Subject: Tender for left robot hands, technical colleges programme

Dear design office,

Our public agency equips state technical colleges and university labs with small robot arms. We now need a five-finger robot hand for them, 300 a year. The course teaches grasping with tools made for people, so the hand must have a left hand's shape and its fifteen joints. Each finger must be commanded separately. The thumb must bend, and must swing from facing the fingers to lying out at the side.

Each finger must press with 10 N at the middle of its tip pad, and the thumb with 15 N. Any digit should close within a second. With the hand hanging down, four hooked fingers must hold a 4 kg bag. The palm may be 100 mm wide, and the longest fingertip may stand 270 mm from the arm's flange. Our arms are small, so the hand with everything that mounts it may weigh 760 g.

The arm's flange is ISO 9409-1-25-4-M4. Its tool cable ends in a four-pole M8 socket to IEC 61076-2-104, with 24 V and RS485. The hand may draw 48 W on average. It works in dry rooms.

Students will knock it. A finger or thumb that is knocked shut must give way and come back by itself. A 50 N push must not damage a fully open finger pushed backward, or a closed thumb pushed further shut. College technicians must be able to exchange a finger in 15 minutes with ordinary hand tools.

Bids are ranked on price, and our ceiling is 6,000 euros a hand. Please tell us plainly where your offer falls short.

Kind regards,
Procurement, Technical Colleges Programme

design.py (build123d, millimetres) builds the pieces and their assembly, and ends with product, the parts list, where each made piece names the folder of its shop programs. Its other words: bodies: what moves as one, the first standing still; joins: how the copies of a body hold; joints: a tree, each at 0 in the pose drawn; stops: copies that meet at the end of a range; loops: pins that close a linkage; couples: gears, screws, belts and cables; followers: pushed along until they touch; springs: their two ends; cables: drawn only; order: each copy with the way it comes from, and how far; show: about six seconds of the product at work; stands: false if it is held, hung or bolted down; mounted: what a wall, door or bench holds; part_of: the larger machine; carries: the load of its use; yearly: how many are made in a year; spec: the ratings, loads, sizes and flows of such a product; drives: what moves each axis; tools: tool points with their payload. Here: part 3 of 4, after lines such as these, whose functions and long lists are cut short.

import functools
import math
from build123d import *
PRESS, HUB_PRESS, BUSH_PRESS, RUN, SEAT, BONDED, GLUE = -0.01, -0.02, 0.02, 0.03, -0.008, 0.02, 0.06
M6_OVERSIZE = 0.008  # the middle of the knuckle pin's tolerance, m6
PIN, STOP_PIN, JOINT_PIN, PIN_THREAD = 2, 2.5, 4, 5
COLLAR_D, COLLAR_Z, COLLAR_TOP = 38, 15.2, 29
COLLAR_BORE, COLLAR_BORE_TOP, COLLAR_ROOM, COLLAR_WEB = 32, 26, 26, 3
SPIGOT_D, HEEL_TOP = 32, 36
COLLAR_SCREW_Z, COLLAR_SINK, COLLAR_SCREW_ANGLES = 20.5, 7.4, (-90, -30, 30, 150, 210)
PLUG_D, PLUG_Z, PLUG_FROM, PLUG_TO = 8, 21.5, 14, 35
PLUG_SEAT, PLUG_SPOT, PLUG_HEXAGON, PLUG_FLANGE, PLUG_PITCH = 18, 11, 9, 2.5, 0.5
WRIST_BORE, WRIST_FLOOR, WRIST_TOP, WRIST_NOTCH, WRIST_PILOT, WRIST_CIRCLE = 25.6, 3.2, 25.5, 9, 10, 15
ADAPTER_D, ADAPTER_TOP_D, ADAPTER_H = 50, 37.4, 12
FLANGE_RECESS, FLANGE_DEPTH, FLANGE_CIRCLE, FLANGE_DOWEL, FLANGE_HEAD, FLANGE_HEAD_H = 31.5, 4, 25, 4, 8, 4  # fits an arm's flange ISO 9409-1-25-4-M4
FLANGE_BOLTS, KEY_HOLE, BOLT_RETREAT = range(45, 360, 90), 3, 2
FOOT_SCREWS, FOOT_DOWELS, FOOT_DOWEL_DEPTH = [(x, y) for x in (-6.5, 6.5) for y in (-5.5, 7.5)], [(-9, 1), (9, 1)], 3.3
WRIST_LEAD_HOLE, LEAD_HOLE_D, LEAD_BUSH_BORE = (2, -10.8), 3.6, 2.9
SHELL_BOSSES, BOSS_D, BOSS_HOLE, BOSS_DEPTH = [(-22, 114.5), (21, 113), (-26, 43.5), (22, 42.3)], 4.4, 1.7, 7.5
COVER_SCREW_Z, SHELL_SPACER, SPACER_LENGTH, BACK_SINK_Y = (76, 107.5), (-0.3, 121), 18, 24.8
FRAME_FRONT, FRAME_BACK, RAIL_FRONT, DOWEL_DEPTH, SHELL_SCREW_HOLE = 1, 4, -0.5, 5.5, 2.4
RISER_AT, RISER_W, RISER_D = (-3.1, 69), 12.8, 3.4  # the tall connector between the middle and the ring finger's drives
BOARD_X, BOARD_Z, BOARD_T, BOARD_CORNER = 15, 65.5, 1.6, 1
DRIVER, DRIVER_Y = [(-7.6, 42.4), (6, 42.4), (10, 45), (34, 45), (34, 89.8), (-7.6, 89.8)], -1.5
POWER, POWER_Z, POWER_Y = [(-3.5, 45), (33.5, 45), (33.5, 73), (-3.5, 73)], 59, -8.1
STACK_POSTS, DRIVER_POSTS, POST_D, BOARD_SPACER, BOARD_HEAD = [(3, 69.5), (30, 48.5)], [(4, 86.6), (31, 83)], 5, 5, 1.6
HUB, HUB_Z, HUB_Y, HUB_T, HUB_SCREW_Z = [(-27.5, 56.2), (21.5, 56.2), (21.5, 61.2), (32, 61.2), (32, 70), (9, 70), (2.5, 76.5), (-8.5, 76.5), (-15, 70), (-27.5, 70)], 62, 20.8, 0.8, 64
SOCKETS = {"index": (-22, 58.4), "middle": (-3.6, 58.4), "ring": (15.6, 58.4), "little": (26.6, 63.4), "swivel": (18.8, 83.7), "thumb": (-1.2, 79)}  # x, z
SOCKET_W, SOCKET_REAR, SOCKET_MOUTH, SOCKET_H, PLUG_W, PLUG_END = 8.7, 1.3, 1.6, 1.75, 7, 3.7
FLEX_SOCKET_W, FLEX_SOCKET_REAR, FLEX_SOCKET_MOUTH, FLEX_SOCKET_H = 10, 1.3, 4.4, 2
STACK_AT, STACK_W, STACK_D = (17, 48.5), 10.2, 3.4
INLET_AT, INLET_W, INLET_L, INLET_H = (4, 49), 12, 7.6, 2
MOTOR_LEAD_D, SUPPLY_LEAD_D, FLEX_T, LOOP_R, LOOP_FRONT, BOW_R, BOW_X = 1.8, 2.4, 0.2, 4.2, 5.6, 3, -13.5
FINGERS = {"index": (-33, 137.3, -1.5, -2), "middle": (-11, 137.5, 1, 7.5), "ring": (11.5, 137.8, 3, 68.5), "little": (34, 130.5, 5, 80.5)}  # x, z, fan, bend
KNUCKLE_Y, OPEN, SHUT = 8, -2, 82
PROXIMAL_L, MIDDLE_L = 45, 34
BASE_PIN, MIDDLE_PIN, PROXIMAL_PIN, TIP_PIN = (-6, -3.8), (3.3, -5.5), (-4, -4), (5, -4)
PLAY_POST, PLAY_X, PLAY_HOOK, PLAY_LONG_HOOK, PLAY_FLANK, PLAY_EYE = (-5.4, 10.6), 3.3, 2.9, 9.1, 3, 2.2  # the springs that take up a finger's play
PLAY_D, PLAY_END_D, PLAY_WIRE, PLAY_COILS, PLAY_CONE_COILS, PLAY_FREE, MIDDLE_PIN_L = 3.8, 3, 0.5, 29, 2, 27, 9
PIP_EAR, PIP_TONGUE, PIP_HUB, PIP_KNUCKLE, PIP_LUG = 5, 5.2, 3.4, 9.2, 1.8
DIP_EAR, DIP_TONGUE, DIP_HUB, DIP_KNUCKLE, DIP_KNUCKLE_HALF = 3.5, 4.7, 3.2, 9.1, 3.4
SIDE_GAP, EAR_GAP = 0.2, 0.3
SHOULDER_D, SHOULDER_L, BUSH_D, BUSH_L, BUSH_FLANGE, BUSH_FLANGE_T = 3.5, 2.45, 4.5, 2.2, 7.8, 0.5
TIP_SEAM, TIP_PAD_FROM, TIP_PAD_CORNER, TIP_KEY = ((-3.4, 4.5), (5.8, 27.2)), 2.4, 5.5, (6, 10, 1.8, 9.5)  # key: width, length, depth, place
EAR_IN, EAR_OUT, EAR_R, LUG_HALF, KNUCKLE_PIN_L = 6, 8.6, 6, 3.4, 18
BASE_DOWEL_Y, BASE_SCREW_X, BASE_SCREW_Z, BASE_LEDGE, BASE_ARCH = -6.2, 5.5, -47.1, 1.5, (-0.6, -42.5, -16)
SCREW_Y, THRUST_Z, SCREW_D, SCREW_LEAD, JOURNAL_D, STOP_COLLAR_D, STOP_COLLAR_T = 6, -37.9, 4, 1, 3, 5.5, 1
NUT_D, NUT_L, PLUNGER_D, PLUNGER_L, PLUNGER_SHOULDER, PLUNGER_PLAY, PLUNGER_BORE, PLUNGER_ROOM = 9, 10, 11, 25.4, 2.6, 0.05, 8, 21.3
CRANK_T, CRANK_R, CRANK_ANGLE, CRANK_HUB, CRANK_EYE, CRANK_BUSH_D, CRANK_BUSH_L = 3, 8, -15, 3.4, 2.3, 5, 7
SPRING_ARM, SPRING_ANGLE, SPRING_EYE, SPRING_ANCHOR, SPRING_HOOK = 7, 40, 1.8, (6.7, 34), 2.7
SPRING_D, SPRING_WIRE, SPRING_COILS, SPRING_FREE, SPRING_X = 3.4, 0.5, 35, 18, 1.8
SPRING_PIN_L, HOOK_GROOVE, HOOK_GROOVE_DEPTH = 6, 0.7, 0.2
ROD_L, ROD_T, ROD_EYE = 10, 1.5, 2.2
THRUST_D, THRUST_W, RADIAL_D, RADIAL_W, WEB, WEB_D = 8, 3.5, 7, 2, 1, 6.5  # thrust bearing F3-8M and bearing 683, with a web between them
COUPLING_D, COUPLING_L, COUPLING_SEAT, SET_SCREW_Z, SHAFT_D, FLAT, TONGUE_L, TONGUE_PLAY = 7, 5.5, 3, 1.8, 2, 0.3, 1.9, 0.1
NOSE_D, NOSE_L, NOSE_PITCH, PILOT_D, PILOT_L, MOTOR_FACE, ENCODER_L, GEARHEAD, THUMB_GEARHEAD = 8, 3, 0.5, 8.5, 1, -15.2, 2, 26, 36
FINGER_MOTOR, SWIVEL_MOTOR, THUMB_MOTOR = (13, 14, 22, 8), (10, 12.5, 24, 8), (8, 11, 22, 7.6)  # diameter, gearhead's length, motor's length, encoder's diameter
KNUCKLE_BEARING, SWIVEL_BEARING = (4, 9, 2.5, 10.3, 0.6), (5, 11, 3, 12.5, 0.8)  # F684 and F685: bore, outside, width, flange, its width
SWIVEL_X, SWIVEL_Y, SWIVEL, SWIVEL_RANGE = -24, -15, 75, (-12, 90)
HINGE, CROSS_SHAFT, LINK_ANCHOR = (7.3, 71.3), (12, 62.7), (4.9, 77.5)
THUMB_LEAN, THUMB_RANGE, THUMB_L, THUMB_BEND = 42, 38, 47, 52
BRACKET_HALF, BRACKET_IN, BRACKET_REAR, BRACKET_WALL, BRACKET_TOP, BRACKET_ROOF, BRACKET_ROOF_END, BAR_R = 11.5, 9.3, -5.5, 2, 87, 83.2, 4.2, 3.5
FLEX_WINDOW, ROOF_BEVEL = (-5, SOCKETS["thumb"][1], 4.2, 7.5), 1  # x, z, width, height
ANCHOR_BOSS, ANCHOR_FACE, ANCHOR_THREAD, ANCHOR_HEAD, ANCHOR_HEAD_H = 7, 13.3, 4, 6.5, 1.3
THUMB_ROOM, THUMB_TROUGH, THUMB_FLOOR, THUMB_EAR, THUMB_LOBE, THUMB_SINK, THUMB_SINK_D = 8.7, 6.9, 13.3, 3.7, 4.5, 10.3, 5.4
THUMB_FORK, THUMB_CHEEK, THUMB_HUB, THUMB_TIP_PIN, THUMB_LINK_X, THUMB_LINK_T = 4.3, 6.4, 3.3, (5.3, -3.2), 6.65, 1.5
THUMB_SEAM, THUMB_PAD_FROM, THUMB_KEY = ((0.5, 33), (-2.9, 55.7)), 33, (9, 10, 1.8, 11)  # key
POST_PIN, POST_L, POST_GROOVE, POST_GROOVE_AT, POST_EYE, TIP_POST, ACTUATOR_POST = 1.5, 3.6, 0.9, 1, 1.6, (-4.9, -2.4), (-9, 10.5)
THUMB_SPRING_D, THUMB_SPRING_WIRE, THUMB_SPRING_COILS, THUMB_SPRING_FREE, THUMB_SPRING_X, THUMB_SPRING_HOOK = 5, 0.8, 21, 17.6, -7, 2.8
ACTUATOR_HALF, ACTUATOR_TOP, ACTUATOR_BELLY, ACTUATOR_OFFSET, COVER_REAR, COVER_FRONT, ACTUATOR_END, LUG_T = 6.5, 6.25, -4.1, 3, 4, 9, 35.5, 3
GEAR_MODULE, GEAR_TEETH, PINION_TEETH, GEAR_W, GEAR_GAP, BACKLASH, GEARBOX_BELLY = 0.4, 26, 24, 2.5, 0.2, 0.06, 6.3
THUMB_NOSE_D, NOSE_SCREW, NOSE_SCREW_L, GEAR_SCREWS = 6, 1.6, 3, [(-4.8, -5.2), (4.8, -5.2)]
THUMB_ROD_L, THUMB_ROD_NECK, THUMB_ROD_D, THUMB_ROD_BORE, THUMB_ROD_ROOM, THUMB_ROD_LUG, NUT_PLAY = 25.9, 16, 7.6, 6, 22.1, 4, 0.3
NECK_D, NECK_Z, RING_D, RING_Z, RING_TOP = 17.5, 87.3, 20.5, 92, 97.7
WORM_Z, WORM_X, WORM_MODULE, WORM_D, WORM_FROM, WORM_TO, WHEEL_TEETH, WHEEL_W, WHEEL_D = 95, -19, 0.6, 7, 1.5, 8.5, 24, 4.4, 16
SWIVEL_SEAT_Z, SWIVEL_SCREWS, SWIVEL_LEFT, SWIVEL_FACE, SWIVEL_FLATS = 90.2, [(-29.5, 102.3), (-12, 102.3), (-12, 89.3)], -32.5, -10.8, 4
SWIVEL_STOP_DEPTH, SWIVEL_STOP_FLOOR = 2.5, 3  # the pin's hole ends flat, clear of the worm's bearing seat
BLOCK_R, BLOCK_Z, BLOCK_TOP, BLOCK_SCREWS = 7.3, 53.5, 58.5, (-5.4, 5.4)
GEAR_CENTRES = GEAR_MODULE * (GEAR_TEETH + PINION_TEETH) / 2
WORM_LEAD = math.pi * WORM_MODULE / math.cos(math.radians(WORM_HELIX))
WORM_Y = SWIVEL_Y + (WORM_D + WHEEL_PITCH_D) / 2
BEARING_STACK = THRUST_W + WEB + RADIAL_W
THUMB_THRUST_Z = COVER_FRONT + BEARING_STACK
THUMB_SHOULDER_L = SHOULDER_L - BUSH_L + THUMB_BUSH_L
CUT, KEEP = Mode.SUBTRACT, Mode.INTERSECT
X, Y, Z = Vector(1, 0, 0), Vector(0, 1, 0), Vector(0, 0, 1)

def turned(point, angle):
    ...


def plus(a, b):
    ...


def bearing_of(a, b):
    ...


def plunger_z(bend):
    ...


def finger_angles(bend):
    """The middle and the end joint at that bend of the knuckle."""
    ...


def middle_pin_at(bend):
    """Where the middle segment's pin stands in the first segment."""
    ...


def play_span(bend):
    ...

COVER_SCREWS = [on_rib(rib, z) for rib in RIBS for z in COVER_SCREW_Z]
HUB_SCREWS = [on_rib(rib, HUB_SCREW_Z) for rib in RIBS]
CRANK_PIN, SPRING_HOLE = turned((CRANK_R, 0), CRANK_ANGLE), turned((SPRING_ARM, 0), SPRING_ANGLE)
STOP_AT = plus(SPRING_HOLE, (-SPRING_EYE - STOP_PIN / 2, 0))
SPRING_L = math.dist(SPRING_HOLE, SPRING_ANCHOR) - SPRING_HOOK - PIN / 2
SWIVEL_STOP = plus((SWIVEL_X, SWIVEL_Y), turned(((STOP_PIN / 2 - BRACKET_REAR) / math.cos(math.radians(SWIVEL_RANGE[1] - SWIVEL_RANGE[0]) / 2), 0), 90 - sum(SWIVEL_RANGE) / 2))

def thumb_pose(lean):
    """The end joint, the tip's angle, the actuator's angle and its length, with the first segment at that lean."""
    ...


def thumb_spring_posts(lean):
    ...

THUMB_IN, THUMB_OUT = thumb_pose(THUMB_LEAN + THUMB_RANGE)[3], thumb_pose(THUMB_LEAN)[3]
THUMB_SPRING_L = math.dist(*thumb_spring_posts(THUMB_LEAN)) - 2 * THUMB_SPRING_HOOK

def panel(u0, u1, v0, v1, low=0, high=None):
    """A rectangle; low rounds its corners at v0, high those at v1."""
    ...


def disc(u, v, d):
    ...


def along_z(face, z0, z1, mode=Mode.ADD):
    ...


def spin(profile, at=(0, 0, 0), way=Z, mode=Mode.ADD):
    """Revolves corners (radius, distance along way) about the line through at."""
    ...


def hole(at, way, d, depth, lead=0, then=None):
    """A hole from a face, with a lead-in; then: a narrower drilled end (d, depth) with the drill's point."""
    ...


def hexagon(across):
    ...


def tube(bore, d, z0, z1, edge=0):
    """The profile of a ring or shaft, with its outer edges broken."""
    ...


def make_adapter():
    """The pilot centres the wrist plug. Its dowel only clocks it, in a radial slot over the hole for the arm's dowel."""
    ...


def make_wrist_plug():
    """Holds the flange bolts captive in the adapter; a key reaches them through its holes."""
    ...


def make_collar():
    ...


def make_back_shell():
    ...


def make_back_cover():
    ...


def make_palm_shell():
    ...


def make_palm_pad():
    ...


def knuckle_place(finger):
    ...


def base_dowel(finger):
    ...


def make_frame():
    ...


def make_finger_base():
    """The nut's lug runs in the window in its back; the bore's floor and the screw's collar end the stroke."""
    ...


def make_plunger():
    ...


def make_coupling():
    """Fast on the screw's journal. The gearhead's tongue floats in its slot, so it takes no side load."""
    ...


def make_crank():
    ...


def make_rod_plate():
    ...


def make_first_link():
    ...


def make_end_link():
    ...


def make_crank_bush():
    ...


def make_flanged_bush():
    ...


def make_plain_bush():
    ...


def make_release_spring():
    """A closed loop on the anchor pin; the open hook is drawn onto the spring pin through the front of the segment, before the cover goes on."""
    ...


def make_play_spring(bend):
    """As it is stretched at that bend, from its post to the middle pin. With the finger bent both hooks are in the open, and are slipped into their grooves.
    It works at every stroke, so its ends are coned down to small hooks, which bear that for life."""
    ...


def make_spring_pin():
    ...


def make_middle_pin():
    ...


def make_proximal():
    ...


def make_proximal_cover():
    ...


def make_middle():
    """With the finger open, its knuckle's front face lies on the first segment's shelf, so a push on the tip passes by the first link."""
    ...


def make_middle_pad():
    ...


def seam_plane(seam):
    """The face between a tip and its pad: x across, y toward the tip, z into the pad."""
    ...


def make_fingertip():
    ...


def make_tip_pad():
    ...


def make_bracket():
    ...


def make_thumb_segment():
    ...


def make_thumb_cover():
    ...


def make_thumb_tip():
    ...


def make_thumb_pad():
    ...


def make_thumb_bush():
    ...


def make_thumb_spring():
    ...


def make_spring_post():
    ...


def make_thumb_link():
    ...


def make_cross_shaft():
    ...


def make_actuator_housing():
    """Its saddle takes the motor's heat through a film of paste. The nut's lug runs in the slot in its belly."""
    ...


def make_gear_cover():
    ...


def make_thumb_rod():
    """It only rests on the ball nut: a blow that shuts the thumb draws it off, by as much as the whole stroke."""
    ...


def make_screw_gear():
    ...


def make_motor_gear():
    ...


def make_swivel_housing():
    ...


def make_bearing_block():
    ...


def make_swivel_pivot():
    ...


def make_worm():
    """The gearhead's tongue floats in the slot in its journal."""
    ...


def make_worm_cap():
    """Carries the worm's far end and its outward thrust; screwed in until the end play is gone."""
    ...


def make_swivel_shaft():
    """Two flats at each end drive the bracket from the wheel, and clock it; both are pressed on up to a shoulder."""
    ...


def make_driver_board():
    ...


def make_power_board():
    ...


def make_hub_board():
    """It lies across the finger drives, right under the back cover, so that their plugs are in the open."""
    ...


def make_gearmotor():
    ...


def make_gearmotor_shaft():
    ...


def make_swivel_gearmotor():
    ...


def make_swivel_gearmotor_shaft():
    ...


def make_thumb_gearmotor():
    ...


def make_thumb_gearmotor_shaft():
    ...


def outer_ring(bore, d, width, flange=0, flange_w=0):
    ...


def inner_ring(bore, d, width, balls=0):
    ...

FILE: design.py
def make_radial_bearing_inner():
    return inner_ring(JOURNAL_D, RADIAL_D, RADIAL_W)


def make_swivel_bearing_outer():
    return outer_ring(*SWIVEL_BEARING)


def make_swivel_bearing_inner():
    return inner_ring(*SWIVEL_BEARING[:3])


def dowel(d, length):
    with BuildPart() as part:
        spin(tube(0, d, 0, length, d / 10))
    return part.part


def recess(kind, size, top, depth):
    """A screw head's hexagon socket or cross."""
    if kind == "hex":
        along_z(hexagon(size), top - depth, top + 0.1, CUT)
    else:
        along_z(panel(-size / 2, size / 2, -0.25, 0.25) + panel(-0.25, 0.25, -size / 2, size / 2), top - depth, top + 0.1, CUT)


def screw(d, length, head, height, kind, size, shoulder=0):
    """The head bears on z = 0; a countersunk one has a height below 0."""
    tip = [(0, -length), (d * 0.38, -length), (d / 2, d * 0.12 - length)]
    if height < 0:
        rest = [(d / 2, height), (head / 2, 0), (0, 0)]
    else:
        neck = [(d / 2, -shoulder), (SHOULDER_D / 2, -shoulder), (SHOULDER_D / 2, 0)] if shoulder else [(d / 2, 0)]
        rest = [*neck, (head / 2, 0), (head / 2, height, height * 0.3), (0, height)]
    with BuildPart() as part:
        spin(tip + rest)
        recess(kind, size, max(height, 0), abs(height) * 0.6)
    return part.part


def set_screw(d, length, key):
    with BuildPart() as part:
        spin(tube(0, d, -length, 0, 0.12 * d))
        recess("hex", key, 0, 0.8)
    return part.part


def make_set_screw():
    return set_screw(2, 2, 0.9)


def make_nose_screw():
    return set_screw(NOSE_SCREW, NOSE_SCREW_L, 0.7)


ANCHOR_L = ANCHOR_FACE - THUMB_LINK_X - THUMB_LINK_T - 0.15


def make_thumb_link_pin():
    """A headed screw, tightened onto the bracket's boss; the link turns on its ground end."""
    r, tip, end = ANCHOR_THREAD / 2, STOP_PIN / 2, THUMB_LINK_X - ANCHOR_FACE
    with BuildPart() as part:
        spin([(0, end), (tip - 0.1, end), (tip, end + 0.1), (tip, -ANCHOR_L), (r - 0.4, -ANCHOR_L), (r, 0.4 - ANCHOR_L), (r, 0), (ANCHOR_HEAD / 2, 0), (ANCHOR_HEAD / 2, ANCHOR_HEAD_H, 0.4),
              (0, ANCHOR_HEAD_H)])
        recess("hex", 2, ANCHOR_HEAD_H, 1.8)
    return part.part


def spacer(length, stud):
    """A hexagon spacer of 4 mm, with an M2 stud below and an M2 thread above."""
    with BuildPart() as part:
        along_z(Rot(0, 0, 30) * hexagon(4), 0, length)
        along_z(disc(0, 0, 2), -stud, 0)
        hole((0, 0, length), -Z, 2, 4)
    return part.part


def make_back_spacer():
    return spacer(SPACER_LENGTH, 3)


def make_board_spacer():
    return spacer(BOARD_SPACER, 5)


def make_wrist_connector():
    """M8 x 1 panel plug, four pins, IEC 61076-2-104. Its hexagon is tightened onto the collar's spot face."""
    length, seat = PLUG_TO - PLUG_FROM, PLUG_SEAT - PLUG_FROM
    with BuildPart() as part:
        spin(tube(0, PLUG_D, 0, length, 0.4))
        along_z(hexagon(PLUG_HEXAGON), seat, seat + PLUG_FLANGE)
        hole((0, 0, length), -Z, 5.8, 7)
        for x, y in ((-1.7, 0.5), (1.7, 0.5), (-1.1, -1.45), (1.1, -1.45)):
            along_z(disc(x, y, 1), length - 7, length - 1.5)
    return part.part


def make_motor_socket():
    with BuildPart() as part:
        along_z(panel(-SOCKET_W / 2, SOCKET_W / 2, -SOCKET_MOUTH, SOCKET_REAR), 0, SOCKET_H)
        along_z(panel(-PLUG_W / 2, PLUG_W / 2, -PLUG_END, 0), 0.1, SOCKET_H)
    return part.part


def make_flex_socket():
    with BuildPart() as part:
        along_z(panel(-FLEX_SOCKET_W / 2, FLEX_SOCKET_W / 2, -FLEX_SOCKET_MOUTH, FLEX_SOCKET_REAR), 0, FLEX_SOCKET_H)
    return part.part


def make_supply_socket():
    with BuildPart() as part:
        along_z(panel(-INLET_W / 2, INLET_W / 2, 1 - INLET_L / 2, INLET_L / 2), 0, INLET_H)
        along_z(panel(1 - INLET_W / 2, INLET_W / 2 - 1, -INLET_L / 2, 0), 0.1, INLET_H - 0.1)
    return part.part


def make_cable_bush():
    with BuildPart() as part:
        spin(tube(LEAD_BUSH_BORE, LEAD_HOLE_D - GLUE, 0, COLLAR_WEB, 0.15))
    return part.part


def connector_pair(width, depth, height, socket):
    with BuildPart() as part:
        along_z(panel(-width / 2, width / 2, -depth / 2, depth / 2), 0, height - socket)
        along_z(panel(-width / 2, width / 2, 0.2 - depth / 2, depth / 2 - 0.2), height - socket, height)
    return part.part


def make_board_connector():
    return connector_pair(STACK_W, STACK_D, BOARD_SPACER, 3.5)


def make_hub_connector():
    return connector_pair(RISER_W, RISER_D, HUB_Y - DRIVER_Y, 4.4)


DOWELS = {"Link pin": (PIN, 6), "Base dowel": (PIN, 8), "Anchor pin": (PIN, 10), "Lug pin": (PIN, 14), "Swivel stop pin": (STOP_PIN, 6),
          "Stop pin": (STOP_PIN, 10), "Thumb pin": (STOP_PIN, 16), "Wrist dowel": (FLANGE_DOWEL, 6), "Knuckle pin": (JOINT_PIN + M6_OVERSIZE, KNUCKLE_PIN_L)}
SCREWS = {  # name as bought; thread, length, head, its height, recess, its size, shoulder
    "Flange bolt": ("low-head socket screw DIN 7984 M4 x 8", 4, 8, 7, 2.8, "hex", 2.5),
    "Screw M3x8": ("ISO4762 M3x8", 3, 8, 5.5, 3, "hex", 2.5),
    "Screw M2_5x8": ("ISO4762 M2.5x8", 2.5, 8, 4.5, 2.5, "hex", 2),
    "Screw M2x8": ("ISO4762 M2x8", 2, 8, 3.8, 2, "hex", 1.5),
    "Screw M1_6x8": ("ISO4762 M1.6x8", 1.6, 8, 3, 1.6, "hex", 1.5),
    "Board screw": ("ISO7045 M2x5", 2, 5, 4, BOARD_HEAD, "cross", 2),
    "Shell screw": ("TAPPING 2.2x9.5", 2.2, 9.5, 4.2, 1.8, "cross", 2),
    "Collar screw": ("ISO10642 M3x6", 3, 6, 6.72, -1.86, "hex", 2),
    "Sunk screw": ("ISO10642 M2x6", 2, 6, 4.48, -1.24, "hex", 1.3),
    "Pivot screw": ("cross-head shoulder screw 3.5 x 2.45, M2.5 x 3.2, 12.9, black", 2.5, SHOULDER_L + 3.2, 5, 1.3, "cross", 2.4, SHOULDER_L),
    "Thumb joint screw": ("cross-head shoulder screw 3.5 x 1.85, M2.5 x 3.2", 2.5, THUMB_SHOULDER_L + 3.2, 5, 1.1, "cross", 2.4, THUMB_SHOULDER_L),
    "Thumb pivot screw": ("cross-head shoulder screw 3.5 x 2.45, M2 x 2.2", 2, SHOULDER_L + 2.2, 5, 1.1, "cross", 2.4, SHOULDER_L),
    "Thumb pin screw": ("low-head cross screw M2.5 x 4", 2.5, 4, 5, 1.1, "cross", 2.4)}


# Where every copy goes, what holds it, and how it moves.
# Every metal thread gets medium threadlocker, but for the flange bolts and the collar screws, by which the user mounts the hand.
# Pressed pins and shafts get retaining compound, and go in with a stepped punch that sets their depth. Pivots, ball screws and teeth get grease.

PLACES, BODIES = {}, {"palm": []}
JOINS, JOINTS, STOPS, LOOPS, COUPLES, FOLLOWERS, SPRINGS, DRIVES, TOOLS = ([] for _ in range(9))
MARKS = {}
HAND = Location()


def put(piece, body, place, *joins):
    """Adds a copy to a body; each join is (the other copy, how)."""
    PLACES.setdefault(piece, []).append(place)
    name = f"{piece}-{len(PLACES[piece])}"
    BODIES.setdefault(body, []).append(name)
    JOINS.extend([name, other, how] for other, how in joins)
    return name


def aim(at, way):
    return Plane(at, z_dir=way).location


def spot(place, x=0, y=0, z=0):
    return [round(v, 4) for v in (place * Pos(x, y, z)).position]


def heading(place, way):
    return [round(v, 6) for v in (place * Pos(*way)).position - place.position]


def step(copies, place, way, travel):
    return {"put": [copies] if isinstance(copies, str) else list(copies), "from": heading(place, Vector(way).normalized()), "travel": travel}


def hinge(name, on, moves, place, point=(0, 0), way=X, **more):
    JOINTS.append({"name": name, "type": "hinge", "on": on, "moves": moves, "at": spot(place, 0, *point), "axis": heading(place, way), **more})


def loop(first, second, place, point):
    LOOPS.append({"between": [first, second], "at": spot(place, 0, *point), "axis": heading(place, X)})


def laid(place, a, b):
    """The place of a link whose z runs from a to b."""
    return place * Pos(0, *a) * Rot(bearing_of(a, b) - 90, 0, 0)


def pin(piece, body, place, point, *holders, shift=0):
    """A dowel pressed across its holders."""
    return put(piece, body, place * aim((shift - DOWELS[piece][1] / 2, *point), X), *((h, "press") for h in holders))


def bearing(kind, place, fixed, housing, turning, shaft, inner="press"):
    return [put(f"{kind} bearing outer", fixed, place, (housing, "glue" if kind in ("Thrust", "Knuckle") else "press")), put(f"{kind} bearing inner", turning, place, (shaft, inner))]


def bearing_pair(place, fixed, housing, turning, shaft, inner="press"):
    """A bearing on each side of the web. No anvil reaches the thrust bearing in its seat, so a ball screw takes it on the bench."""
    return [bearing(kind, place * Pos(0, 0, z), fixed, housing, turning, shaft, inner) for kind, z in (("Thrust", -THRUST_W), ("Radial", -BEARING_STACK))]


def motor_end(place, turning):
    """Coupling and gearmotor behind a finger's bearing pair: the motor's two copies, and the steps."""
    face, rotor = place * Pos(0, 0, MOTOR_FACE), place * Pos(0, 0, -BEARING_STACK)
    coupling = put("Coupling", turning, rotor)
    motor = [put("Gearmotor", "palm", face), put("Gearmotor shaft", turning, face)]
    grub = put("Set screw", turning, rotor * aim((0, JOURNAL_D / 2 - FLAT + 2, -SET_SCREW_Z), Y))
    return motor, [step(coupling, place, -Z, 20), step(grub, place, Y, 12), step(motor, place, -Z, 15)]


def hooked(piece, body, place, length, start, end):
    """A tension spring that starts at place; start and end are the bodies that its hooks hang on."""
    SPRINGS.append({"copy": put(piece, body, place), "from": [start, spot(place)], "to": [end, spot(place, z=length)]})
    return SPRINGS[-1]["copy"]


def post(body, place, point, x, inward, holder):
    """A spring post whose groove lies at x, and whose shank runs that way into its holder."""
    return put("Spring post", body, place * aim(Vector(x, *point) - inward * POST_GROOVE_AT, inward), (holder, "glue"))


def release(digit, body, place):
    """A crank on the knuckle pin, and the two springs that hold it against the stop pin with 60 N mm.
    Each pulls with 5.8 N, and with 12.8 N when the finger is folded right away."""
    name = f"{digit} crank"
    crank = put("Crank", name, place)
    fittings = [put("Crank bush", name, place * aim((-CRANK_BUSH_L / 2, 0, 0), X), (crank, "press")),
                put("Spring pin", name, place * aim((-SPRING_PIN_L / 2, *SPRING_HOLE), X), (crank, "press"))]
    springs = [hooked("Release spring", body, laid(place, SPRING_HOLE, SPRING_ANCHOR) * Pos(side * SPRING_X, 0, SPRING_HOOK), SPRING_L, name, body) for side in (-1, 1)]
    return crank, {"group": name, "steps": [{"put": [crank]}, step(fittings, place, X, 10)]}, springs


def finger(f):
    """One finger with its drive; gives the steps that build it and screw it to the frame."""
    bend = FINGERS[f][3]
    pip, dip = finger_angles(bend)
    base_at = knuckle_place(f)
    first_at = base_at * Rot(bend, 0, 0)
    middle_at = first_at * Pos(0, 0, PROXIMAL_L) * Rot(pip, 0, 0)
    tip_at = middle_at * Pos(0, 0, MIDDLE_L) * Rot(dip, 0, 0)
    screw_at, slide_at = base_at * Pos(0, SCREW_Y, THRUST_Z), base_at * Pos(0, SCREW_Y, plunger_z(bend))
    link1_at = laid(base_at, BASE_PIN, turned(plus((0, PROXIMAL_L), turned(MIDDLE_PIN, pip)), bend))
    link2_at = laid(middle_at, turned(PROXIMAL_PIN, -pip), plus((0, MIDDLE_L), turned(TIP_PIN, dip)))
    rod_at = laid(base_at, (SCREW_Y, plunger_z(bend)), turned(CRANK_PIN, bend))
    first, second, third, rods, slider, rotor = (f"{f} {n}" for n in ("proximal", "middle", "tip", "rod", "plunger", "screw"))

    base = put("Finger base", "palm", base_at)
    ball_screw, plunger = put("Ball screw", rotor, screw_at), put("Plunger", slider, slide_at)
    nut = put("Ball nut", slider, slide_at * Pos(0, 0, -PLUNGER_L), (plunger, "glue"))
    thrust, radial = bearing_pair(screw_at, "palm", base, rotor, ball_screw)
    motor, motor_steps = motor_end(screw_at, rotor)
    plates = [put("Rod plate", rods, rod_at * Pos(s * (CRANK_T / 2 + 0.05 + ROD_T / 2), 0, 0) * Rot(0, 0, 180)) for s in (-1, 1)]
    rod_pins = [pin("Link pin", rods, rod_at, (0, z), *plates) for z in (0, ROD_L)]
    crank, crank_group, springs = release(f, first, first_at)

    proximal, middle, tip = put("Proximal", first, first_at), put("Middle", second, middle_at), put("Fingertip", third, tip_at)
    cover, pad, tip_pad = put("Proximal cover", first, first_at, (proximal, "glue")), put("Middle pad", second, middle_at, (middle, "glue")), put("Tip pad", third, tip_at, (tip, "glue"))
    link1, link2 = put("First link", f"{f} first link", link1_at), put("End link", f"{f} end link", link2_at)
    axle, stop = pin("Knuckle pin", first, first_at, (0, 0), proximal), pin("Stop pin", first, first_at, STOP_AT, proximal)
    anchor, lug_pin = pin("Anchor pin", first, first_at, SPRING_ANCHOR, proximal), pin("Lug pin", first, middle_at * Rot(-pip, 0, 0), PROXIMAL_PIN, proximal)
    base_pin, tip_pin = pin("Link pin", "palm", base_at, BASE_PIN, base), pin("Link pin", third, tip_at, TIP_PIN, tip)
    middle_pin = put("Middle pin", second, middle_at * aim((-MIDDLE_PIN_L / 2, *MIDDLE_PIN), X), (middle, "press"))
    # Two play springs pull the middle joint open, and so keep the first link, the rod and the nut bearing the way a grip loads them: 40 N mm at the open knuckle, 105 in the fist.
    # With the release springs they hold the open finger with 100 N mm; a level one weighs on them with 29. Only the end link's play is left, 0.3 mm at the tip
    play_at = laid(first_at, PLAY_POST, middle_pin_at(bend))
    posts, play_springs, bearings, pip_bushes, dip_bushes, pip_screws, dip_screws = ([] for _ in range(7))
    for s in (-1, 1):
        out = X * s
        posts.append(step(post(first, first_at, PLAY_POST, s * PLAY_X, out, proximal), first_at, out, 8))
        play_springs.append(step(hooked(f"Play spring {f}", first, play_at * Pos(s * PLAY_X, 0, 0), play_span(bend), first, second), first_at, -Y, 20))
        bearings.append(step(bearing("Knuckle", base_at * aim(out * (EAR_OUT - KNUCKLE_BEARING[2]), out), "palm", base, first, axle), base_at, out, 10))
        pip_bushes.append(step(put("Flanged bush", first, middle_at * aim(out * (PIP_TONGUE + SIDE_GAP), out), (proximal, "press")), first_at, out, 8))
        dip_bushes.append(step(put("Plain bush", second, tip_at * aim(out * (DIP_TONGUE + SIDE_GAP), out), (middle, "press")), first_at, out, 8))
        pip_screws.append(step(put("Pivot screw", second, middle_at * aim(out * (PIP_TONGUE + SHOULDER_L), out)), first_at, out, 10))
        dip_screws.append(step(put("Pivot screw", third, tip_at * aim(out * (DIP_TONGUE + SHOULDER_L), out)), first_at, out, 10))
    screws = [put("Screw M2x8", "palm", base_at * aim((s * BASE_SCREW_X, BASE_LEDGE, BASE_SCREW_Z), Y)) for s in (-1, 1)]

    (pip0, dip0), (pip1, dip1) = finger_angles(OPEN), finger_angles(SHUT)
    hinge(f"{f} knuckle", "palm", first, base_at, range=[OPEN - bend, SHUT - bend])
    hinge(f"{f} middle joint", first, second, middle_at, range=[pip0 - pip, pip1 - pip])
    hinge(f"{f} end joint", second, third, tip_at, range=[dip0 - dip, dip1 - dip])
    hinge(f"{f} first link", "palm", f"{f} first link", link1_at)
    hinge(f"{f} end link", first, f"{f} end link", link2_at)
    hinge(f"{f} release", first, f"{f} crank", base_at, range=[OPEN - SHUT, 0])
    hinge(f"{f} rod", f"{f} crank", rods, rod_at, (0, ROD_L))
    JOINTS.append({"name": f"{f} nut", "type": "slide", "on": "palm", "moves": slider, "at": spot(slide_at), "axis": heading(base_at, Z),
                   "range": [plunger_z(OPEN) - plunger_z(bend), plunger_z(SHUT) - plunger_z(bend)]})
    hinge(f"{f} screw", "palm", rotor, screw_at, way=Z)
    STOPS.append({"joint": f"{f} middle joint", "at": pip0 - pip, "between": [middle, proximal]})
    loop(f"{f} first link", second, middle_at, MIDDLE_PIN)
    loop(f"{f} end link", third, tip_at, TIP_PIN)
    loop(rods, slider, slide_at, (0, 0))
    COUPLES.append({"follows": f"{f} screw", "drive": f"{f} nut", "ratio": -360 / SCREW_LEAD, "between": [ball_screw, nut], "unit": True})
    FOLLOWERS.append({"joint": f"{f} release", "between": [crank, stop], "toward": 1})
    DRIVES.append({"joint": f"{f} knuckle", "by": motor, "rated": 1.8, "peak": 2.6, "speed": 110})
    TOOLS.append({"on": tip_pad, "at": spot(tip_at, 0, -6, 18), "payload_kg": 0.5})
    MARKS[f] = screw_at * Pos(0, 0, MOTOR_FACE - sum(FINGER_MOTOR[1:3]) - ENCODER_L / 2)

    tip_steps = [{"put": [tip]}, step(tip_pad, tip_at, seam_plane(TIP_SEAM).z_dir, 10), step(link2, link2_at, -Z, 15), step(tip_pin, tip_at, X, 15)]
    middle_steps = [{"put": [middle]}, *dip_bushes, step(pad, middle_at, -Y, 10), {"group": f"{f} tip", "steps": tip_steps}, step(f"@{f} tip", link2_at, Z, 50), *dip_screws]
    in_middle, in_base = [step(link1, link1_at, -Z, 20), step(middle_pin, middle_at, X, 15)], [step(link1, link1_at, Z, 20), step(base_pin, base_at, X, 15)]
    bent = bend > 45
    threaded = link1_at * Rot(-2 if bent else 1, 0, 0)
    first_steps = [{"put": [proximal]}, *pip_bushes, step(stop, first_at, X, 15), *(step(spring, first_at, -Y, 20) for spring in springs), step(anchor, first_at, X, 15), *posts,
                   {"group": f"{f} middle", "steps": middle_steps + ([] if bent else in_middle)}, step(f"@{f} middle", threaded, Z, 65), *pip_screws, step(lug_pin, first_at, X, 20)]
    slider_steps = [{"put": [ball_screw, nut]}, step(thrust, base_at, -Z, 15), step(plunger, base_at, Z, 30), step(plates[0], base_at, -X, 8), step(rod_pins, base_at, -X, 10),
                    crank_group, step(f"@{f} crank", base_at, X, 10), step(plates[1], base_at, X, 8)]
    steps = [{"put": [base]}, step(radial, base_at, -Z, 50), {"group": f"{f} slider", "steps": slider_steps}, step(f"@{f} slider", base_at, Z, 65), *motor_steps,
             *(in_base if bent else []), {"group": f"{f} segments", "steps": first_steps}, {"put": [f"@{f} segments"], "path": [heading(first_at, Z * 1.5), heading(threaded if bent else first_at, Z * 60)]},
             (in_middle if bent else in_base)[1], step(axle, base_at, -X, 22), *bearings, *play_springs, step(cover, first_at, -Y, 6)]
    return [{"group": f"{f} finger", "steps": steps}, {"put": [f"@{f} finger"], "path": [heading(base_at, Z * 5), [0, 0, 12], heading(base_at, Z * 115)]}, step(screws, HAND, Y, 30)]

def thumb():
    """The thumb with its bracket and both drives; gives the steps that build it and screw it to the frame."""
    axis_at = Pos(SWIVEL_X, SWIVEL_Y, 0)
    bracket_at = axis_at * Rot(0, 0, 180 - SWIVEL)
    joint, angle, tilt, length = thumb_pose(THUMB_LEAN)
    first_at, tip_at = bracket_at * Pos(0, *HINGE) * Rot(-THUMB_LEAN, 0, 0), bracket_at * Pos(0, *joint) * Rot(angle, 0, 0)
    drive_at = bracket_at * Pos(0, *CROSS_SHAFT) * Rot(tilt, 0, 0) * Pos(0, -ACTUATOR_OFFSET, 0)
    link_at = laid(bracket_at, LINK_ANCHOR, plus(joint, turned(THUMB_TIP_PIN, angle))) * Pos(THUMB_LINK_X + THUMB_LINK_T / 2, 0, 0)
    rod_at, screw_at = drive_at * Pos(0, 0, length), drive_at * Pos(0, 0, THUMB_THRUST_Z)
    motor_at = drive_at * Pos(0, -GEAR_CENTRES, COVER_FRONT + NOSE_L) * Rot(180, 0, 0)
    worm_at = Plane((WORM_X, WORM_Y, WORM_Z), Z, -X).location

    housing = put("Actuator housing", "thumb actuator", drive_at)
    gear_cover = put("Gear cover", "thumb actuator", drive_at)
    cover_screws = [put("Screw M1_6x8", "thumb actuator", drive_at * aim((x, y, COVER_REAR), -Z)) for x, y in GEAR_SCREWS]
    ball_screw, rod = put("Thumb ball screw", "thumb screw", screw_at), put("Thumb rod", "thumb rod", rod_at)
    nut = put("Thumb ball nut", "thumb nut", rod_at * Pos(0, 0, -THUMB_ROD_L))
    thrust, radial = bearing_pair(screw_at, "thumb actuator", housing, "thumb screw", ball_screw)
    motor = [put("Thumb gearmotor", "thumb actuator", motor_at), put("Thumb gearmotor shaft", "thumb pinion", motor_at * Rot(0, 0, -180 / PINION_TEETH))]
    grub = put("Nose screw", "thumb actuator", motor_at * aim((THUMB_NOSE_D / 2 - FLAT + NOSE_SCREW_L, 0, NOSE_L / 2), X))  # on the nose's flat, it sets the lead at the belly
    gear = put("Screw gear", "thumb screw", drive_at * Pos(0, 0, COVER_FRONT) * Rot(0, 0, -90), (ball_screw, "glue"))
    pinion = put("Motor gear", "thumb pinion", drive_at * Pos(0, -GEAR_CENTRES, COVER_FRONT) * Rot(0, 0, 180 / PINION_TEETH - 90), (motor[1], "glue"))

    bracket, segment, tip = put("Bracket", "thumb bracket", bracket_at), put("Thumb segment", "thumb proximal", first_at), put("Thumb tip", "thumb tip", tip_at)
    cover, pad = put("Thumb cover", "thumb proximal", first_at, (segment, "glue")), put("Thumb pad", "thumb tip", tip_at, (tip, "glue"))
    # The spring opens the thumb with about 100 N mm when open and 240 when shut, and so keeps the rod on the nut; a level thumb weighs on it with 42
    posts = [post("thumb actuator", drive_at, ACTUATOR_POST, THUMB_SPRING_X, X, housing), post("thumb tip", tip_at, TIP_POST, THUMB_SPRING_X, X, tip)]
    spring_at = laid(bracket_at, *thumb_spring_posts(THUMB_LEAN)) * Pos(THUMB_SPRING_X, 0, THUMB_SPRING_HOOK)
    spring = hooked("Thumb spring", "thumb actuator", spring_at, THUMB_SPRING_L, "thumb actuator", "thumb tip")
    link = put("Thumb link", "thumb link", link_at)
    tip_pin, link_pin = pin("Thumb pin", "thumb tip", tip_at, THUMB_TIP_PIN, tip, shift=0.4), put("Thumb link pin", "thumb bracket", bracket_at * aim((ANCHOR_FACE, *LINK_ANCHOR), X))
    shaft = put("Cross shaft", "thumb bracket", bracket_at * aim((0, *CROSS_SHAFT), X))
    joint_bushes, hinge_bushes, joint_screws, outer_screws = [], [], [], []
    for s in (-1, 1):
        out = X * s
        joint_bushes.append(step(put("Thumb bush", "thumb proximal", tip_at * aim(out * THUMB_ROOM, out), (segment, "press")), tip_at, out, 8))
        hinge_bushes.append(step(put("Plain bush", "thumb bracket", first_at * aim(out * BRACKET_IN, out), (bracket, "press")), tip_at, out, 8))
        joint_screws.append(step(put("Thumb joint screw", "thumb tip", tip_at * aim(out * (THUMB_ROOM - SIDE_GAP + THUMB_SHOULDER_L), out)), tip_at, out, 10))
        outer_screws.append(step([put("Thumb pivot screw", "thumb proximal", first_at * aim(out * (BRACKET_IN - SIDE_GAP + SHOULDER_L), out)),
                                  put("Thumb pin screw", "thumb bracket", bracket_at * aim((s * BRACKET_HALF, *CROSS_SHAFT), out))], tip_at, out, 10))

    swivel_housing, block = put("Swivel housing", "palm", HAND), put("Bearing block", "palm", axis_at)
    spindle, pivot = put("Swivel shaft", "thumb bracket", bracket_at, (bracket, "press")), put("Swivel pivot", "thumb bracket", axis_at, (bracket, "press"))
    wheel = put("Worm wheel", "thumb bracket", bracket_at, (spindle, "press"))
    stop = put("Swivel stop pin", "palm", aim((*SWIVEL_STOP, NECK_Z + SWIVEL_STOP_DEPTH), -Z), (swivel_housing, "press"))
    inside = SWIVEL_BEARING[2] - SWIVEL_BEARING[4]
    upper = bearing("Swivel", axis_at * Pos(0, 0, SWIVEL_SEAT_Z - inside), "palm", swivel_housing, "thumb bracket", spindle)
    lower = bearing("Swivel", axis_at * aim((0, 0, BLOCK_Z + inside), -Z), "palm", block, "thumb bracket", pivot)
    worm, cap = put("Worm", "worm", worm_at), put("Worm cap", "palm", worm_at, (swivel_housing, "glue"))  # threadlocker holds its setting
    worm_thrust, worm_radial = bearing_pair(worm_at, "palm", swivel_housing, "worm", worm, "glue")
    face = worm_at * Pos(0, 0, SWIVEL_FACE)
    swivel_motor = [put("Swivel gearmotor", "palm", face), put("Swivel gearmotor shaft", "worm", face)]
    screws = [put("Sunk screw", "palm", aim((x, FRAME_BACK - 0.11, z), Y)) for x, z in SWIVEL_SCREWS]
    screws += [put("Screw M2x8", "palm", aim((SWIVEL_X + x, FRAME_BACK, (BLOCK_Z + BLOCK_TOP) / 2), Y)) for x in BLOCK_SCREWS]

    unbend, swing, stroke = thumb_pose(THUMB_LEAN + THUMB_RANGE)[1] + THUMB_RANGE - angle, [SWIVEL - end for end in reversed(SWIVEL_RANGE)], THUMB_OUT - THUMB_IN
    hinge("thumb swivel", "palm", "thumb bracket", axis_at * Pos(0, 0, HINGE[1]), way=Z, range=swing)
    STOPS.extend({"joint": "thumb swivel", "at": end, "between": [bracket, stop]} for end in swing)
    hinge("worm", "palm", "worm", worm_at, way=Z)
    hinge("thumb base", "thumb bracket", "thumb proximal", first_at, range=[-THUMB_RANGE, 0])
    STOPS.append({"joint": "thumb base", "at": 0, "between": [segment, bracket]})
    hinge("thumb end joint", "thumb proximal", "thumb tip", tip_at, range=[unbend, 0])
    hinge("thumb link", "thumb bracket", "thumb link", link_at)
    hinge("thumb actuator", "thumb bracket", "thumb actuator", bracket_at, CROSS_SHAFT)
    for name, on, moves, ends in (("thumb nut", "thumb actuator", "thumb nut", [-stroke, 0]), ("thumb release", "thumb nut", "thumb rod", [0, stroke])):
        JOINTS.append({"name": name, "type": "slide", "on": on, "moves": moves, "at": spot(rod_at), "axis": heading(rod_at, Z), "range": ends})
    hinge("thumb screw", "thumb actuator", "thumb screw", screw_at, way=Z)
    hinge("thumb pinion", "thumb actuator", "thumb pinion", motor_at, way=-Z)
    loop("thumb link", "thumb tip", tip_at, THUMB_TIP_PIN)
    loop("thumb rod", "thumb tip", rod_at, (0, 0))
    COUPLES.extend([{"follows": "thumb screw", "drive": "thumb nut", "ratio": -360 / SCREW_LEAD, "between": [ball_screw, nut], "unit": True},
                    {"follows": "thumb pinion", "drive": "thumb screw", "ratio": -GEAR_TEETH / PINION_TEETH, "between": [pinion, gear]},
                    {"follows": "worm", "drive": "thumb swivel", "ratio": -WHEEL_TEETH, "between": [worm, wheel], "unit": True}])
    FOLLOWERS.append({"joint": "thumb release", "between": [rod, nut], "toward": -1})
    # Swivel: 2 mN m at 15,600 rpm through 624:1, of which 40 % arrives.
    # Bend: through 39:1, 0.9 mN m (0.38 A) gives 155 N on a lever of 15 to 16.7, of which the spring takes 6 to 16 N; 31,000 rpm give 13.3 mm/s up to 0.34 A
    DRIVES.extend([{"joint": "thumb swivel", "by": swivel_motor, "rated": 0.5, "peak": 1, "speed": 150}, {"joint": "thumb base", "by": motor, "rated": 2.1, "peak": 3, "speed": 48}])
    TOOLS.append({"on": pad, "at": spot(tip_at, 0, -7, 45), "payload_kg": 0.5})
    MARKS.update({"swivel": face * Pos(0, 0, -sum(SWIVEL_MOTOR[1:3]) - ENCODER_L / 2), "thumb": drive_at, "bracket": bracket_at})

    tip_steps = [{"put": [tip]}, step(pad, tip_at, seam_plane(THUMB_SEAM).z_dir, 12), step(posts[1], tip_at, -X, 8)]
    drive_steps = [{"put": [housing]}, step(posts[0], drive_at, -X, 8), step(radial, drive_at, -Z, 50),
                   {"group": "thumb screw", "steps": [{"put": [ball_screw, nut]}, step(thrust, drive_at, -Z, 15)]}, step("@thumb screw", drive_at, Z, 40),
                   step(gear, drive_at, -Z, 8), step(motor, drive_at, Z, 35), step(grub, drive_at, X, 8),
                   step(pinion, drive_at, -Z, 8), step(gear_cover, drive_at, -Z, 8), step(cover_screws, drive_at, -Z, 15), step(rod, drive_at, Z, 30),
                   {"group": "thumb tip", "steps": tip_steps}, step("@thumb tip", drive_at, Z, 25), step(tip_pin, tip_at, X, 20), step(link, tip_at, X, 8), step(spring, tip_at, -X, 8)]
    digit_steps = [{"put": [segment]}, *joint_bushes, {"group": "thumb drive", "steps": drive_steps}, step("@thumb drive", first_at, Z * 0.3 - Y, 40), *joint_screws,
                   step(cover, first_at, -Y, 15)]
    bracket_steps = [{"put": [bracket]}, *hinge_bushes, {"group": "thumb digit", "steps": digit_steps}, step("@thumb digit", bracket_at, Y + Z * 0.3, 40),
                     step(shaft, tip_at, X, 28), step(link_pin, tip_at, X, 10), *outer_screws]
    swivel_group = [{"put": [swivel_housing]}, step(stop, HAND, -Z, 8), step(worm_thrust, worm_at, Z, 50), step(worm_radial, worm_at, -Z, 50), step(upper, HAND, Z, 20),
                    {"group": "wheel", "steps": [{"put": [spindle]}, step(wheel, HAND, Z, 8)]},
                    step("@wheel", HAND, Z, 25), step(worm, worm_at, Z, 28) | {"lead": WORM_LEAD, "at": spot(worm_at)}, step(cap, worm_at, Z, 8), step(swivel_motor, worm_at, -Z, 15)]
    block_steps = [{"put": [block]}, step(lower, HAND, -Z, 8), step(pivot, HAND, -Z, 18)]
    steps = [*bracket_steps, {"group": "swivel drive", "steps": swivel_group}, {"put": ["@swivel drive"], "path": [[0, 0, 4.5], heading(bracket_at, -Y * 50)]},
             {"group": "lower bearing", "steps": block_steps}, step("@lower bearing", HAND, -Z, 15)]
    return [{"group": "thumb", "steps": steps}, step("@thumb", HAND, -Y, 50), step(screws, HAND, Y, 35)]


def back_piece(piece, screws):
    """Steps that lay a piece of the back on, and screw it down."""
    return [step(put(piece, "palm", HAND), HAND, Y, 50), step([put("Sunk screw", "palm", aim((x, BACK_SINK_Y - 0.01, z), Y)) for x, z in screws], HAND, Y, 10)]


def socket_place(motor):
    """The fingers' sockets lie on the hub board's back and open toward the wrist; the thumb's two lie on the driver board's palm side and open sideways."""
    x, z = SOCKETS[motor]
    y, up, mouth = (HUB_Y + HUB_T, Y, -Z) if motor in FINGERS else (DRIVER_Y - BOARD_T, -Y, X if motor == "swivel" else -X)
    return Plane((x, y, z), up.cross(mouth), up).location


def hand():
    """The frame and all that is built onto it, in order."""
    frame = put("Frame", "palm", HAND)
    dowels = [step(put("Base dowel", "palm", base_dowel(f) * Pos(0, 0, -4.4), (frame, "press")), base_dowel(f), Z, 12) for f in FINGERS]
    back_spacer = step(put("Back spacer", "palm", aim((SHELL_SPACER[0], FRAME_BACK, SHELL_SPACER[1]), Y)), HAND, Y, 25)
    flat = Rot(90, 0, 0)
    driver, power = put("Driver board", "palm", Pos(BOARD_X, DRIVER_Y, BOARD_Z) * flat), put("Power board", "palm", Pos(BOARD_X, POWER_Y, POWER_Z) * flat)
    hub = put("Hub board", "palm", Pos(BOARD_X, HUB_Y + HUB_T, HUB_Z) * flat)
    sockets = [put("Motor socket", "palm", socket_place(f), (hub, "solder")) for f in FINGERS]
    thumb_sockets = [put(piece, "palm", socket_place(motor), (driver, "solder")) for piece, motor in (("Motor socket", "swivel"), ("Flex socket", "thumb"))]
    riser = put("Hub connector", "palm", Plane((RISER_AT[0], DRIVER_Y, RISER_AT[1]), Z, Y).location, (driver, "solder"), (hub, "solder"))
    hub_steps = [{"group": "hub", "steps": [{"put": [hub]}, step(sockets, HAND, Y, 8)]}, step("@hub", HAND, Y, 15),
                 step([put("Board screw", "palm", aim((x, HUB_Y + HUB_T, z), Y)) for x, z in HUB_SCREWS], HAND, Y, 15)]
    stack = put("Board connector", "palm", Pos(STACK_AT[0], DRIVER_Y - BOARD_T, STACK_AT[1]) * flat, (driver, "solder"), (power, "solder"))
    inlet = put("Supply socket", "palm", Pos(INLET_AT[0], POWER_Y - BOARD_T, INLET_AT[1]) * flat, (power, "solder"))
    spacers = [put("Board spacer", "palm", aim((x, DRIVER_Y - BOARD_T, z), -Y)) for x, z in STACK_POSTS]
    board_screws = [put("Board screw", "palm", aim((x, y - BOARD_T, z), -Y)) for y, posts in ((POWER_Y, STACK_POSTS), (DRIVER_Y, DRIVER_POSTS)) for x, z in posts]
    boards = [{"group": "driver", "steps": [{"put": [driver]}, step([*thumb_sockets, stack], HAND, -Y, 8), step(riser, HAND, Y, 8)]}, step("@driver", HAND, -Y, 40), step(spacers, HAND, -Y, 15),
              {"group": "power", "steps": [{"put": [power]}, step(inlet, HAND, -Y, 8)]}, step("@power", HAND, -Y, 15), step(board_screws, HAND, -Y, 15)]
    palm = put("Palm shell", "palm", HAND)
    front = [step(palm, HAND, -Y, 80), step(put("Palm pad", "palm", HAND, (palm, "glue")), HAND, -Y, 15),
             step([put("Shell screw", "palm", aim((x, FRAME_BACK, z), Y)) for x, z in SHELL_BOSSES], HAND, Y, 35)]
    thumb_steps, finger_steps = thumb(), [s for steps in reversed([finger(f) for f in FINGERS]) for s in steps]
    collar = put("Collar", "palm", HAND)
    lead_bush = put("Cable bush", "palm", Pos(*WRIST_LEAD_HOLE, HEEL_TOP - COLLAR_WEB), (collar, "glue"))
    wrist = [step([put("Link pin", "palm", aim((x, y, HEEL_TOP + FOOT_DOWEL_DEPTH), -Z), (frame, "press")) for x, y in FOOT_DOWELS], HAND, -Z, 15),
             {"group": "collar", "steps": [{"put": [collar]}, step(lead_bush, HAND, Z, 6)]}, step("@collar", HAND, -Z, 15),
             step([put("Screw M3x8", "palm", aim((x, y, HEEL_TOP - COLLAR_WEB), -Z)) for x, y in FOOT_SCREWS], HAND, -Z, 30),
             step(put("Wrist connector", "palm", aim((0, PLUG_FROM, PLUG_Z), Y)), HAND, Y, 15)]
    plug = put("Wrist plug", "palm", HAND)
    plug_steps = [{"put": [plug]}, step(put("Wrist dowel", "palm", Pos(FLANGE_CIRCLE / 2, 0, ADAPTER_H - 3), (plug, "press")), HAND, -Z, 8)]
    bolts = [put("Flange bolt", "palm", Pos(*turned((FLANGE_CIRCLE / 2, 0), a), ADAPTER_H - FLANGE_HEAD_H)) for a in FLANGE_BOLTS]
    adapter = [{"put": [put("Adapter", "palm", HAND)]}, step(bolts, HAND, Z, 20), {"group": "plug", "steps": plug_steps}, step("@plug", HAND, Z, 10),
               step([put("Screw M2_5x8", "palm", Pos(*turned((WRIST_CIRCLE / 2, 0), a), ADAPTER_H + WRIST_FLOOR)) for a in range(0, 360, 90)], HAND, Z, 25)]
    sunk = COLLAR_D / 2 - (COLLAR_SINK - SCREWS["Collar screw"][3]) / 2
    radial = [step(put("Collar screw", "palm", aim((*turned((sunk, 0), a), COLLAR_SCREW_Z), way)), HAND, way, 10) for a in COLLAR_SCREW_ANGLES for way in [(*turned((1, 0), a), 0)]]
    # The adapter is bolted to the arm as a unit, and the hand goes onto it by the collar screws.
    # With the back cover off, each finger's screws and plug are in reach; those of the thumb and the palm shell lie under the fingers
    return [{"put": [frame]}, *dowels, back_spacer, *back_piece("Back shell", [SHELL_SPACER]), *wrist, *boards, *thumb_steps, *front, *finger_steps, *hub_steps,
            *back_piece("Back cover", COVER_SCREWS), {"group": "adapter", "steps": adapter}, step("@adapter", HAND, -Z, 20), *radial]


ORDER = hand()


def cable(d, *runs):
    """A lead along the corners of its runs (body, corners), each bent to the radius that follows it, or to a little over three diameters."""
    corners = [(body, Vector(*p[:3]), (*p, 3.2 * d)[3]) for body, points in runs for p in points]
    ways = [(b[1] - a[1]).normalized() for a, b in zip(corners, corners[1:])]
    marks = [(*corners[0][:2], ways[0])]
    for (body, p, radius), come, go in zip(corners[1:], ways, ways[1:]):
        half, middle = math.acos(come.dot(go)) / 2, (come + go).normalized()
        marks += [(body, p - come * radius * math.tan(half), come), (body, p + (go - come).normalized() * radius * (1 / math.cos(half) - 1), middle),
                  (body, p + go * radius * math.tan(half), go)]
    marks.append((*corners[-1][:2], ways[-1]))
    return {"d": d, "finish": "black rubber", "through": [[body, [round(v, 3) for v in p], [round(v, 4) for v in way]] for body, p, way in marks]}


def motor_lead(motor, sizes, *corners):
    """It leaves the encoder's side toward its first corner, and comes in line with its plug at the last, which is given by its distance from the plug."""
    *corners, run = corners
    plug = [spot(socket_place(motor), 0, -PLUG_END - out, MOTOR_LEAD_D / 2 + 0.1) for out in (run, 0)]
    axis = MARKS[motor].position
    start = axis + (Vector((corners + plug)[0]) - axis).normalized() * sizes[3] / 2
    return cable(MOTOR_LEAD_D, ("palm", [tuple(start), *corners, *plug]))


def thumb_lead():
    """A flexprint 4.5 wide, taped along the motor's belly and over the gearbox. It hangs in a loop in the bracket for the thumb's bend,
    is bonded to the rear wall, where its outline turns a right angle, and stands on edge in a bow behind the bracket for the swivel."""
    drive, bracket, face = MARKS["thumb"], MARKS["bracket"], COVER_FRONT + NOSE_L
    end, belly, proud = face + sum(THUMB_MOTOR[1:3]), -GEAR_CENTRES - THUMB_MOTOR[0] / 2 - FLEX_T * 0.6, FLEX_T * 1.6
    box, wall, floor, (x, z) = -GEAR_CENTRES - GEARBOX_BELLY - proud, BRACKET_REAR + BRACKET_WALL + FLEX_T * 0.6, CROSS_SHAFT[1] + BAR_R + 2 * FLEX_T, FLEX_WINDOW[:2]
    socket = spot(socket_place("thumb"), 0, -FLEX_SOCKET_MOUTH, FLEX_SOCKET_H / 2)
    taped = [(belly + 0.25, end + ENCODER_L - 0.4), (belly, end + 0.6), (belly, face + proud), (box, face + proud), (box, COVER_REAR - proud)]
    return cable(FLEX_T, ("thumb actuator", [*(spot(drive, 0, *p) for p in taped), (*spot(drive, 0, -9, COVER_REAR - proud), LOOP_R)]),
                 ("thumb bracket", [(*spot(bracket, 0, LOOP_FRONT, floor), LOOP_R), (*spot(bracket, 0, wall, floor), LOOP_R), spot(bracket, 0, wall, z), spot(bracket, x + 1, wall, z),
                                    (*spot(bracket, x + 1, -13.5, z), BOW_R)]),
                 ("palm", [(BOW_X, socket[1], z, BOW_R), socket]))


def supply_lead():
    (x, y), (inlet_x, inlet_z), inlet_y = WRIST_LEAD_HOLE, INLET_AT, POWER_Y - BOARD_T - INLET_H / 2
    return cable(SUPPLY_LEAD_D, ("palm", [(0, PLUG_FROM, PLUG_Z), (0, 8, PLUG_Z), (x, y, PLUG_Z), (x, y, 37.5), (inlet_x, inlet_y, 43), (inlet_x, inlet_y, inlet_z - INLET_L / 2)]))


# Rails: 24 V, 3 A from the arm, by the wrist plug (4 A) and the supply lead to the power board's 4 A fuse, reverse diode and surge clamp.
#   12 V, 5 A from the power board's converter, by six 1 A ways of the board connector to the driver board; 3.3 V, 0.2 A from that board's regulator.
#   All six motors draw 2.8 A at rated torque and speed, and 4.5 A at peak, which is 2.5 A from the arm; the processor holds their mean to 48 W.
#   A clamp on the 12 V rail takes what the motors give back when a digit is pulled open.
# Bus: RS485 on the supply lead's other two cores, by the board connector to the transceiver on the driver board.
# Motors: index, middle, ring, little, thumb and swivel each have a three-phase bridge with current sensing on the driver board (0.75 A peak).
#   Each one's lead carries the three phases, 3.3 V, ground and the encoder's clock, data and select lines; the encoders share two SPI ports.
#   The fingers' leads end on the hub board, which the hub connector joins to the driver board; the swivel's and the thumb's end on the driver board itself.
# Heat: half a second after a digit stalls, its current falls to two thirds, and the friction of screw and gearhead keeps the grip: the thumb then makes 0.8 W, a finger 0.7.
#   Each encoder reports its motor's temperature; from 70 C the processor lowers the current and warns the host.
# Leads: eight cores of AWG 30 in a laced bundle of 1.8 to the fingers and the swivel; a flexprint to the thumb, with two ways of its socket to each phase;
#   AWG 24 from the wrist, whose contacts go into the plug after it has passed the bush, where silicone grips it.
# Stop: on an emergency stop the arm brakes, and cuts the 24 V when it stands; the ball screws then give way to a load. The hand has no brake, fan or button.
# Zero: at a fifth of rated current, each nut runs back to the floor of its bore and the thumb's bracket turns against its stop pin.
CABLES = [supply_lead(), motor_lead("index", FINGER_MOTOR, 7.6), motor_lead("middle", FINGER_MOTOR, 7.4), motor_lead("ring", FINGER_MOTOR, 7.3),
          motor_lead("little", FINGER_MOTOR, (13.2, 20.8, 41.3), 2.2), motor_lead("swivel", SWIVEL_MOTOR, 6.8), thumb_lead()]


def posed(bends, lean, swivel, seconds):
    """A move to these knuckle angles, this lean of the thumb and this angle of its swivel."""
    move = {f"{f} knuckle": bend - FINGERS[f][3] for f, bend in zip(FINGERS, bends)}
    return {"move": move | {"thumb base": THUMB_LEAN - lean, "thumb swivel": SWIVEL - swivel}, "seconds": seconds}


SHOW = [posed((0, 0, 0, 0), 80, 75, 1), posed((20, 0, 0, 0), 80, 8, 0.7), posed((44.4, 12, 6, 0), 56, 8, 0.7), posed((20, 25, 25, 25), 80, -12, 0.6),
        posed((42, 44, 46, 48), 64, 2, 0.6), posed((20, 20, 20, 20), 80, 85, 0.8), posed((66, 74, 80, 82), 70, 85, 0.8), posed([row[3] for row in FINGERS.values()], THUMB_LEAN, SWIVEL, 1)]


def copies(piece, shape):
    return [place * shape for place in PLACES[piece]]


def pins(piece):
    return copies(piece, dowel(*DOWELS[piece]))


def screws(piece):
    return copies(piece, screw(*SCREWS[piece][1:]))


if __name__ == "__main__":
    assembly = Compound(children=[
        *copies("Adapter", make_adapter()),  # Adapter
        *copies("Wrist plug", make_wrist_plug()),  # Wrist plug
        *copies("Collar", make_collar()),  # Collar
        *copies("Back shell", make_back_shell()),  # Back shell
        *copies("Back cover", make_back_cover()),  # Back cover
        *copies("Frame", make_frame()),  # Frame
        *copies("Finger base", make_finger_base()),  # Finger base
        *copies("Proximal", make_proximal()),  # Proximal
        *copies("Middle", make_middle()),  # Middle
        *copies("Fingertip", make_fingertip()),  # Fingertip
        *copies("Bracket", make_bracket()),  # Bracket
        *copies("Thumb segment", make_thumb_segment()),  # Thumb segment
        *copies("Thumb tip", make_thumb_tip()),  # Thumb tip
        *copies("Actuator housing", make_actuator_housing()),  # Actuator housing
        *copies("Gear cover", make_gear_cover()),  # Gear cover
        *copies("Swivel housing", make_swivel_housing()),  # Swivel housing
        *copies("Bearing block", make_bearing_block()),  # Bearing block
        *copies("Palm shell", make_palm_shell()),  # Palm shell
        *copies("Proximal cover", make_proximal_cover()),  # Proximal cover
        *copies("Thumb cover", make_thumb_cover()),  # Thumb cover
        *copies("Palm pad", make_palm_pad()),  # Palm pad
        *copies("Middle pad", make_middle_pad()),  # Middle pad
        *copies("Tip pad", make_tip_pad()),  # Tip pad
        *copies("Thumb pad", make_thumb_pad()),  # Thumb pad
        *copies("Crank", make_crank()),  # Crank
        *copies("Rod plate", make_rod_plate()),  # Rod plate
        *copies("First link", make_first_link()),  # First link
        *copies("Thumb link", make_thumb_link()),  # Thumb link
        *copies("End link", make_end_link()),  # End link
        *copies("Coupling", make_coupling()),  # Coupling
        *copies("Cross shaft", make_cross_shaft()),  # Cross shaft
        *copies("Swivel shaft", make_swivel_shaft()),  # Swivel shaft
        *copies("Spring pin", make_spring_pin()),  # Spring pin
        *copies("Middle pin", make_middle_pin()),  # Middle pin
        *copies("Spring post", make_spring_post()),  # Spring post
        *copies("Swivel pivot", make_swivel_pivot()),  # Swivel pivot
        *copies("Thumb rod", make_thumb_rod()),  # Thumb rod
        *copies("Plunger", make_plunger()),  # Plunger
        *copies("Worm cap", make_worm_cap()),  # Worm cap
        *copies("Crank bush", make_crank_bush()),  # Crank bush
        *copies("Flanged bush", make_flanged_bush()),  # Flanged bush
        *copies("Plain bush", make_plain_bush()),  # Plain bush
        *copies("Thumb bush", make_thumb_bush()),  # Thumb bush
        *copies("Screw gear", make_screw_gear()),  # Screw gear
        *copies("Motor gear", make_motor_gear()),  # Motor gear
        *copies("Release spring", make_release_spring()),  # Release spring
        *copies("Play spring index", make_play_spring(FINGERS["index"][3])),  # Play spring index
        *copies("Play spring middle", make_play_spring(FINGERS["middle"][3])),  # Play spring middle
        *copies("Play spring ring", make_play_spring(FINGERS["ring"][3])),  # Play spring ring
        *copies("Play spring little", make_play_spring(FINGERS["little"][3])),  # Play spring little
        *copies("Thumb spring", make_thumb_spring()),  # Thumb spring
        *copies("Driver board", make_driver_board()),  # Driver board
        *copies("Power board", make_power_board()),  # Power board
        *copies("Hub board", make_hub_board()),  # Hub board
        *copies("Gearmotor", make_gearmotor()),  # Gearmotor
        *copies("Gearmotor shaft", make_gearmotor_shaft()),  # Gearmotor shaft
        *copies("Thumb gearmotor", make_thumb_gearmotor()),  # Thumb gearmotor
        *copies("Thumb gearmotor shaft", make_thumb_gearmotor_shaft()),  # Thumb gearmotor shaft
        *copies("Swivel gearmotor", make_swivel_gearmotor()),  # Swivel gearmotor
        *copies("Swivel gearmotor shaft", make_swivel_gearmotor_shaft()),  # Swivel gearmotor shaft
        *copies("Worm", make_worm()),  # Worm
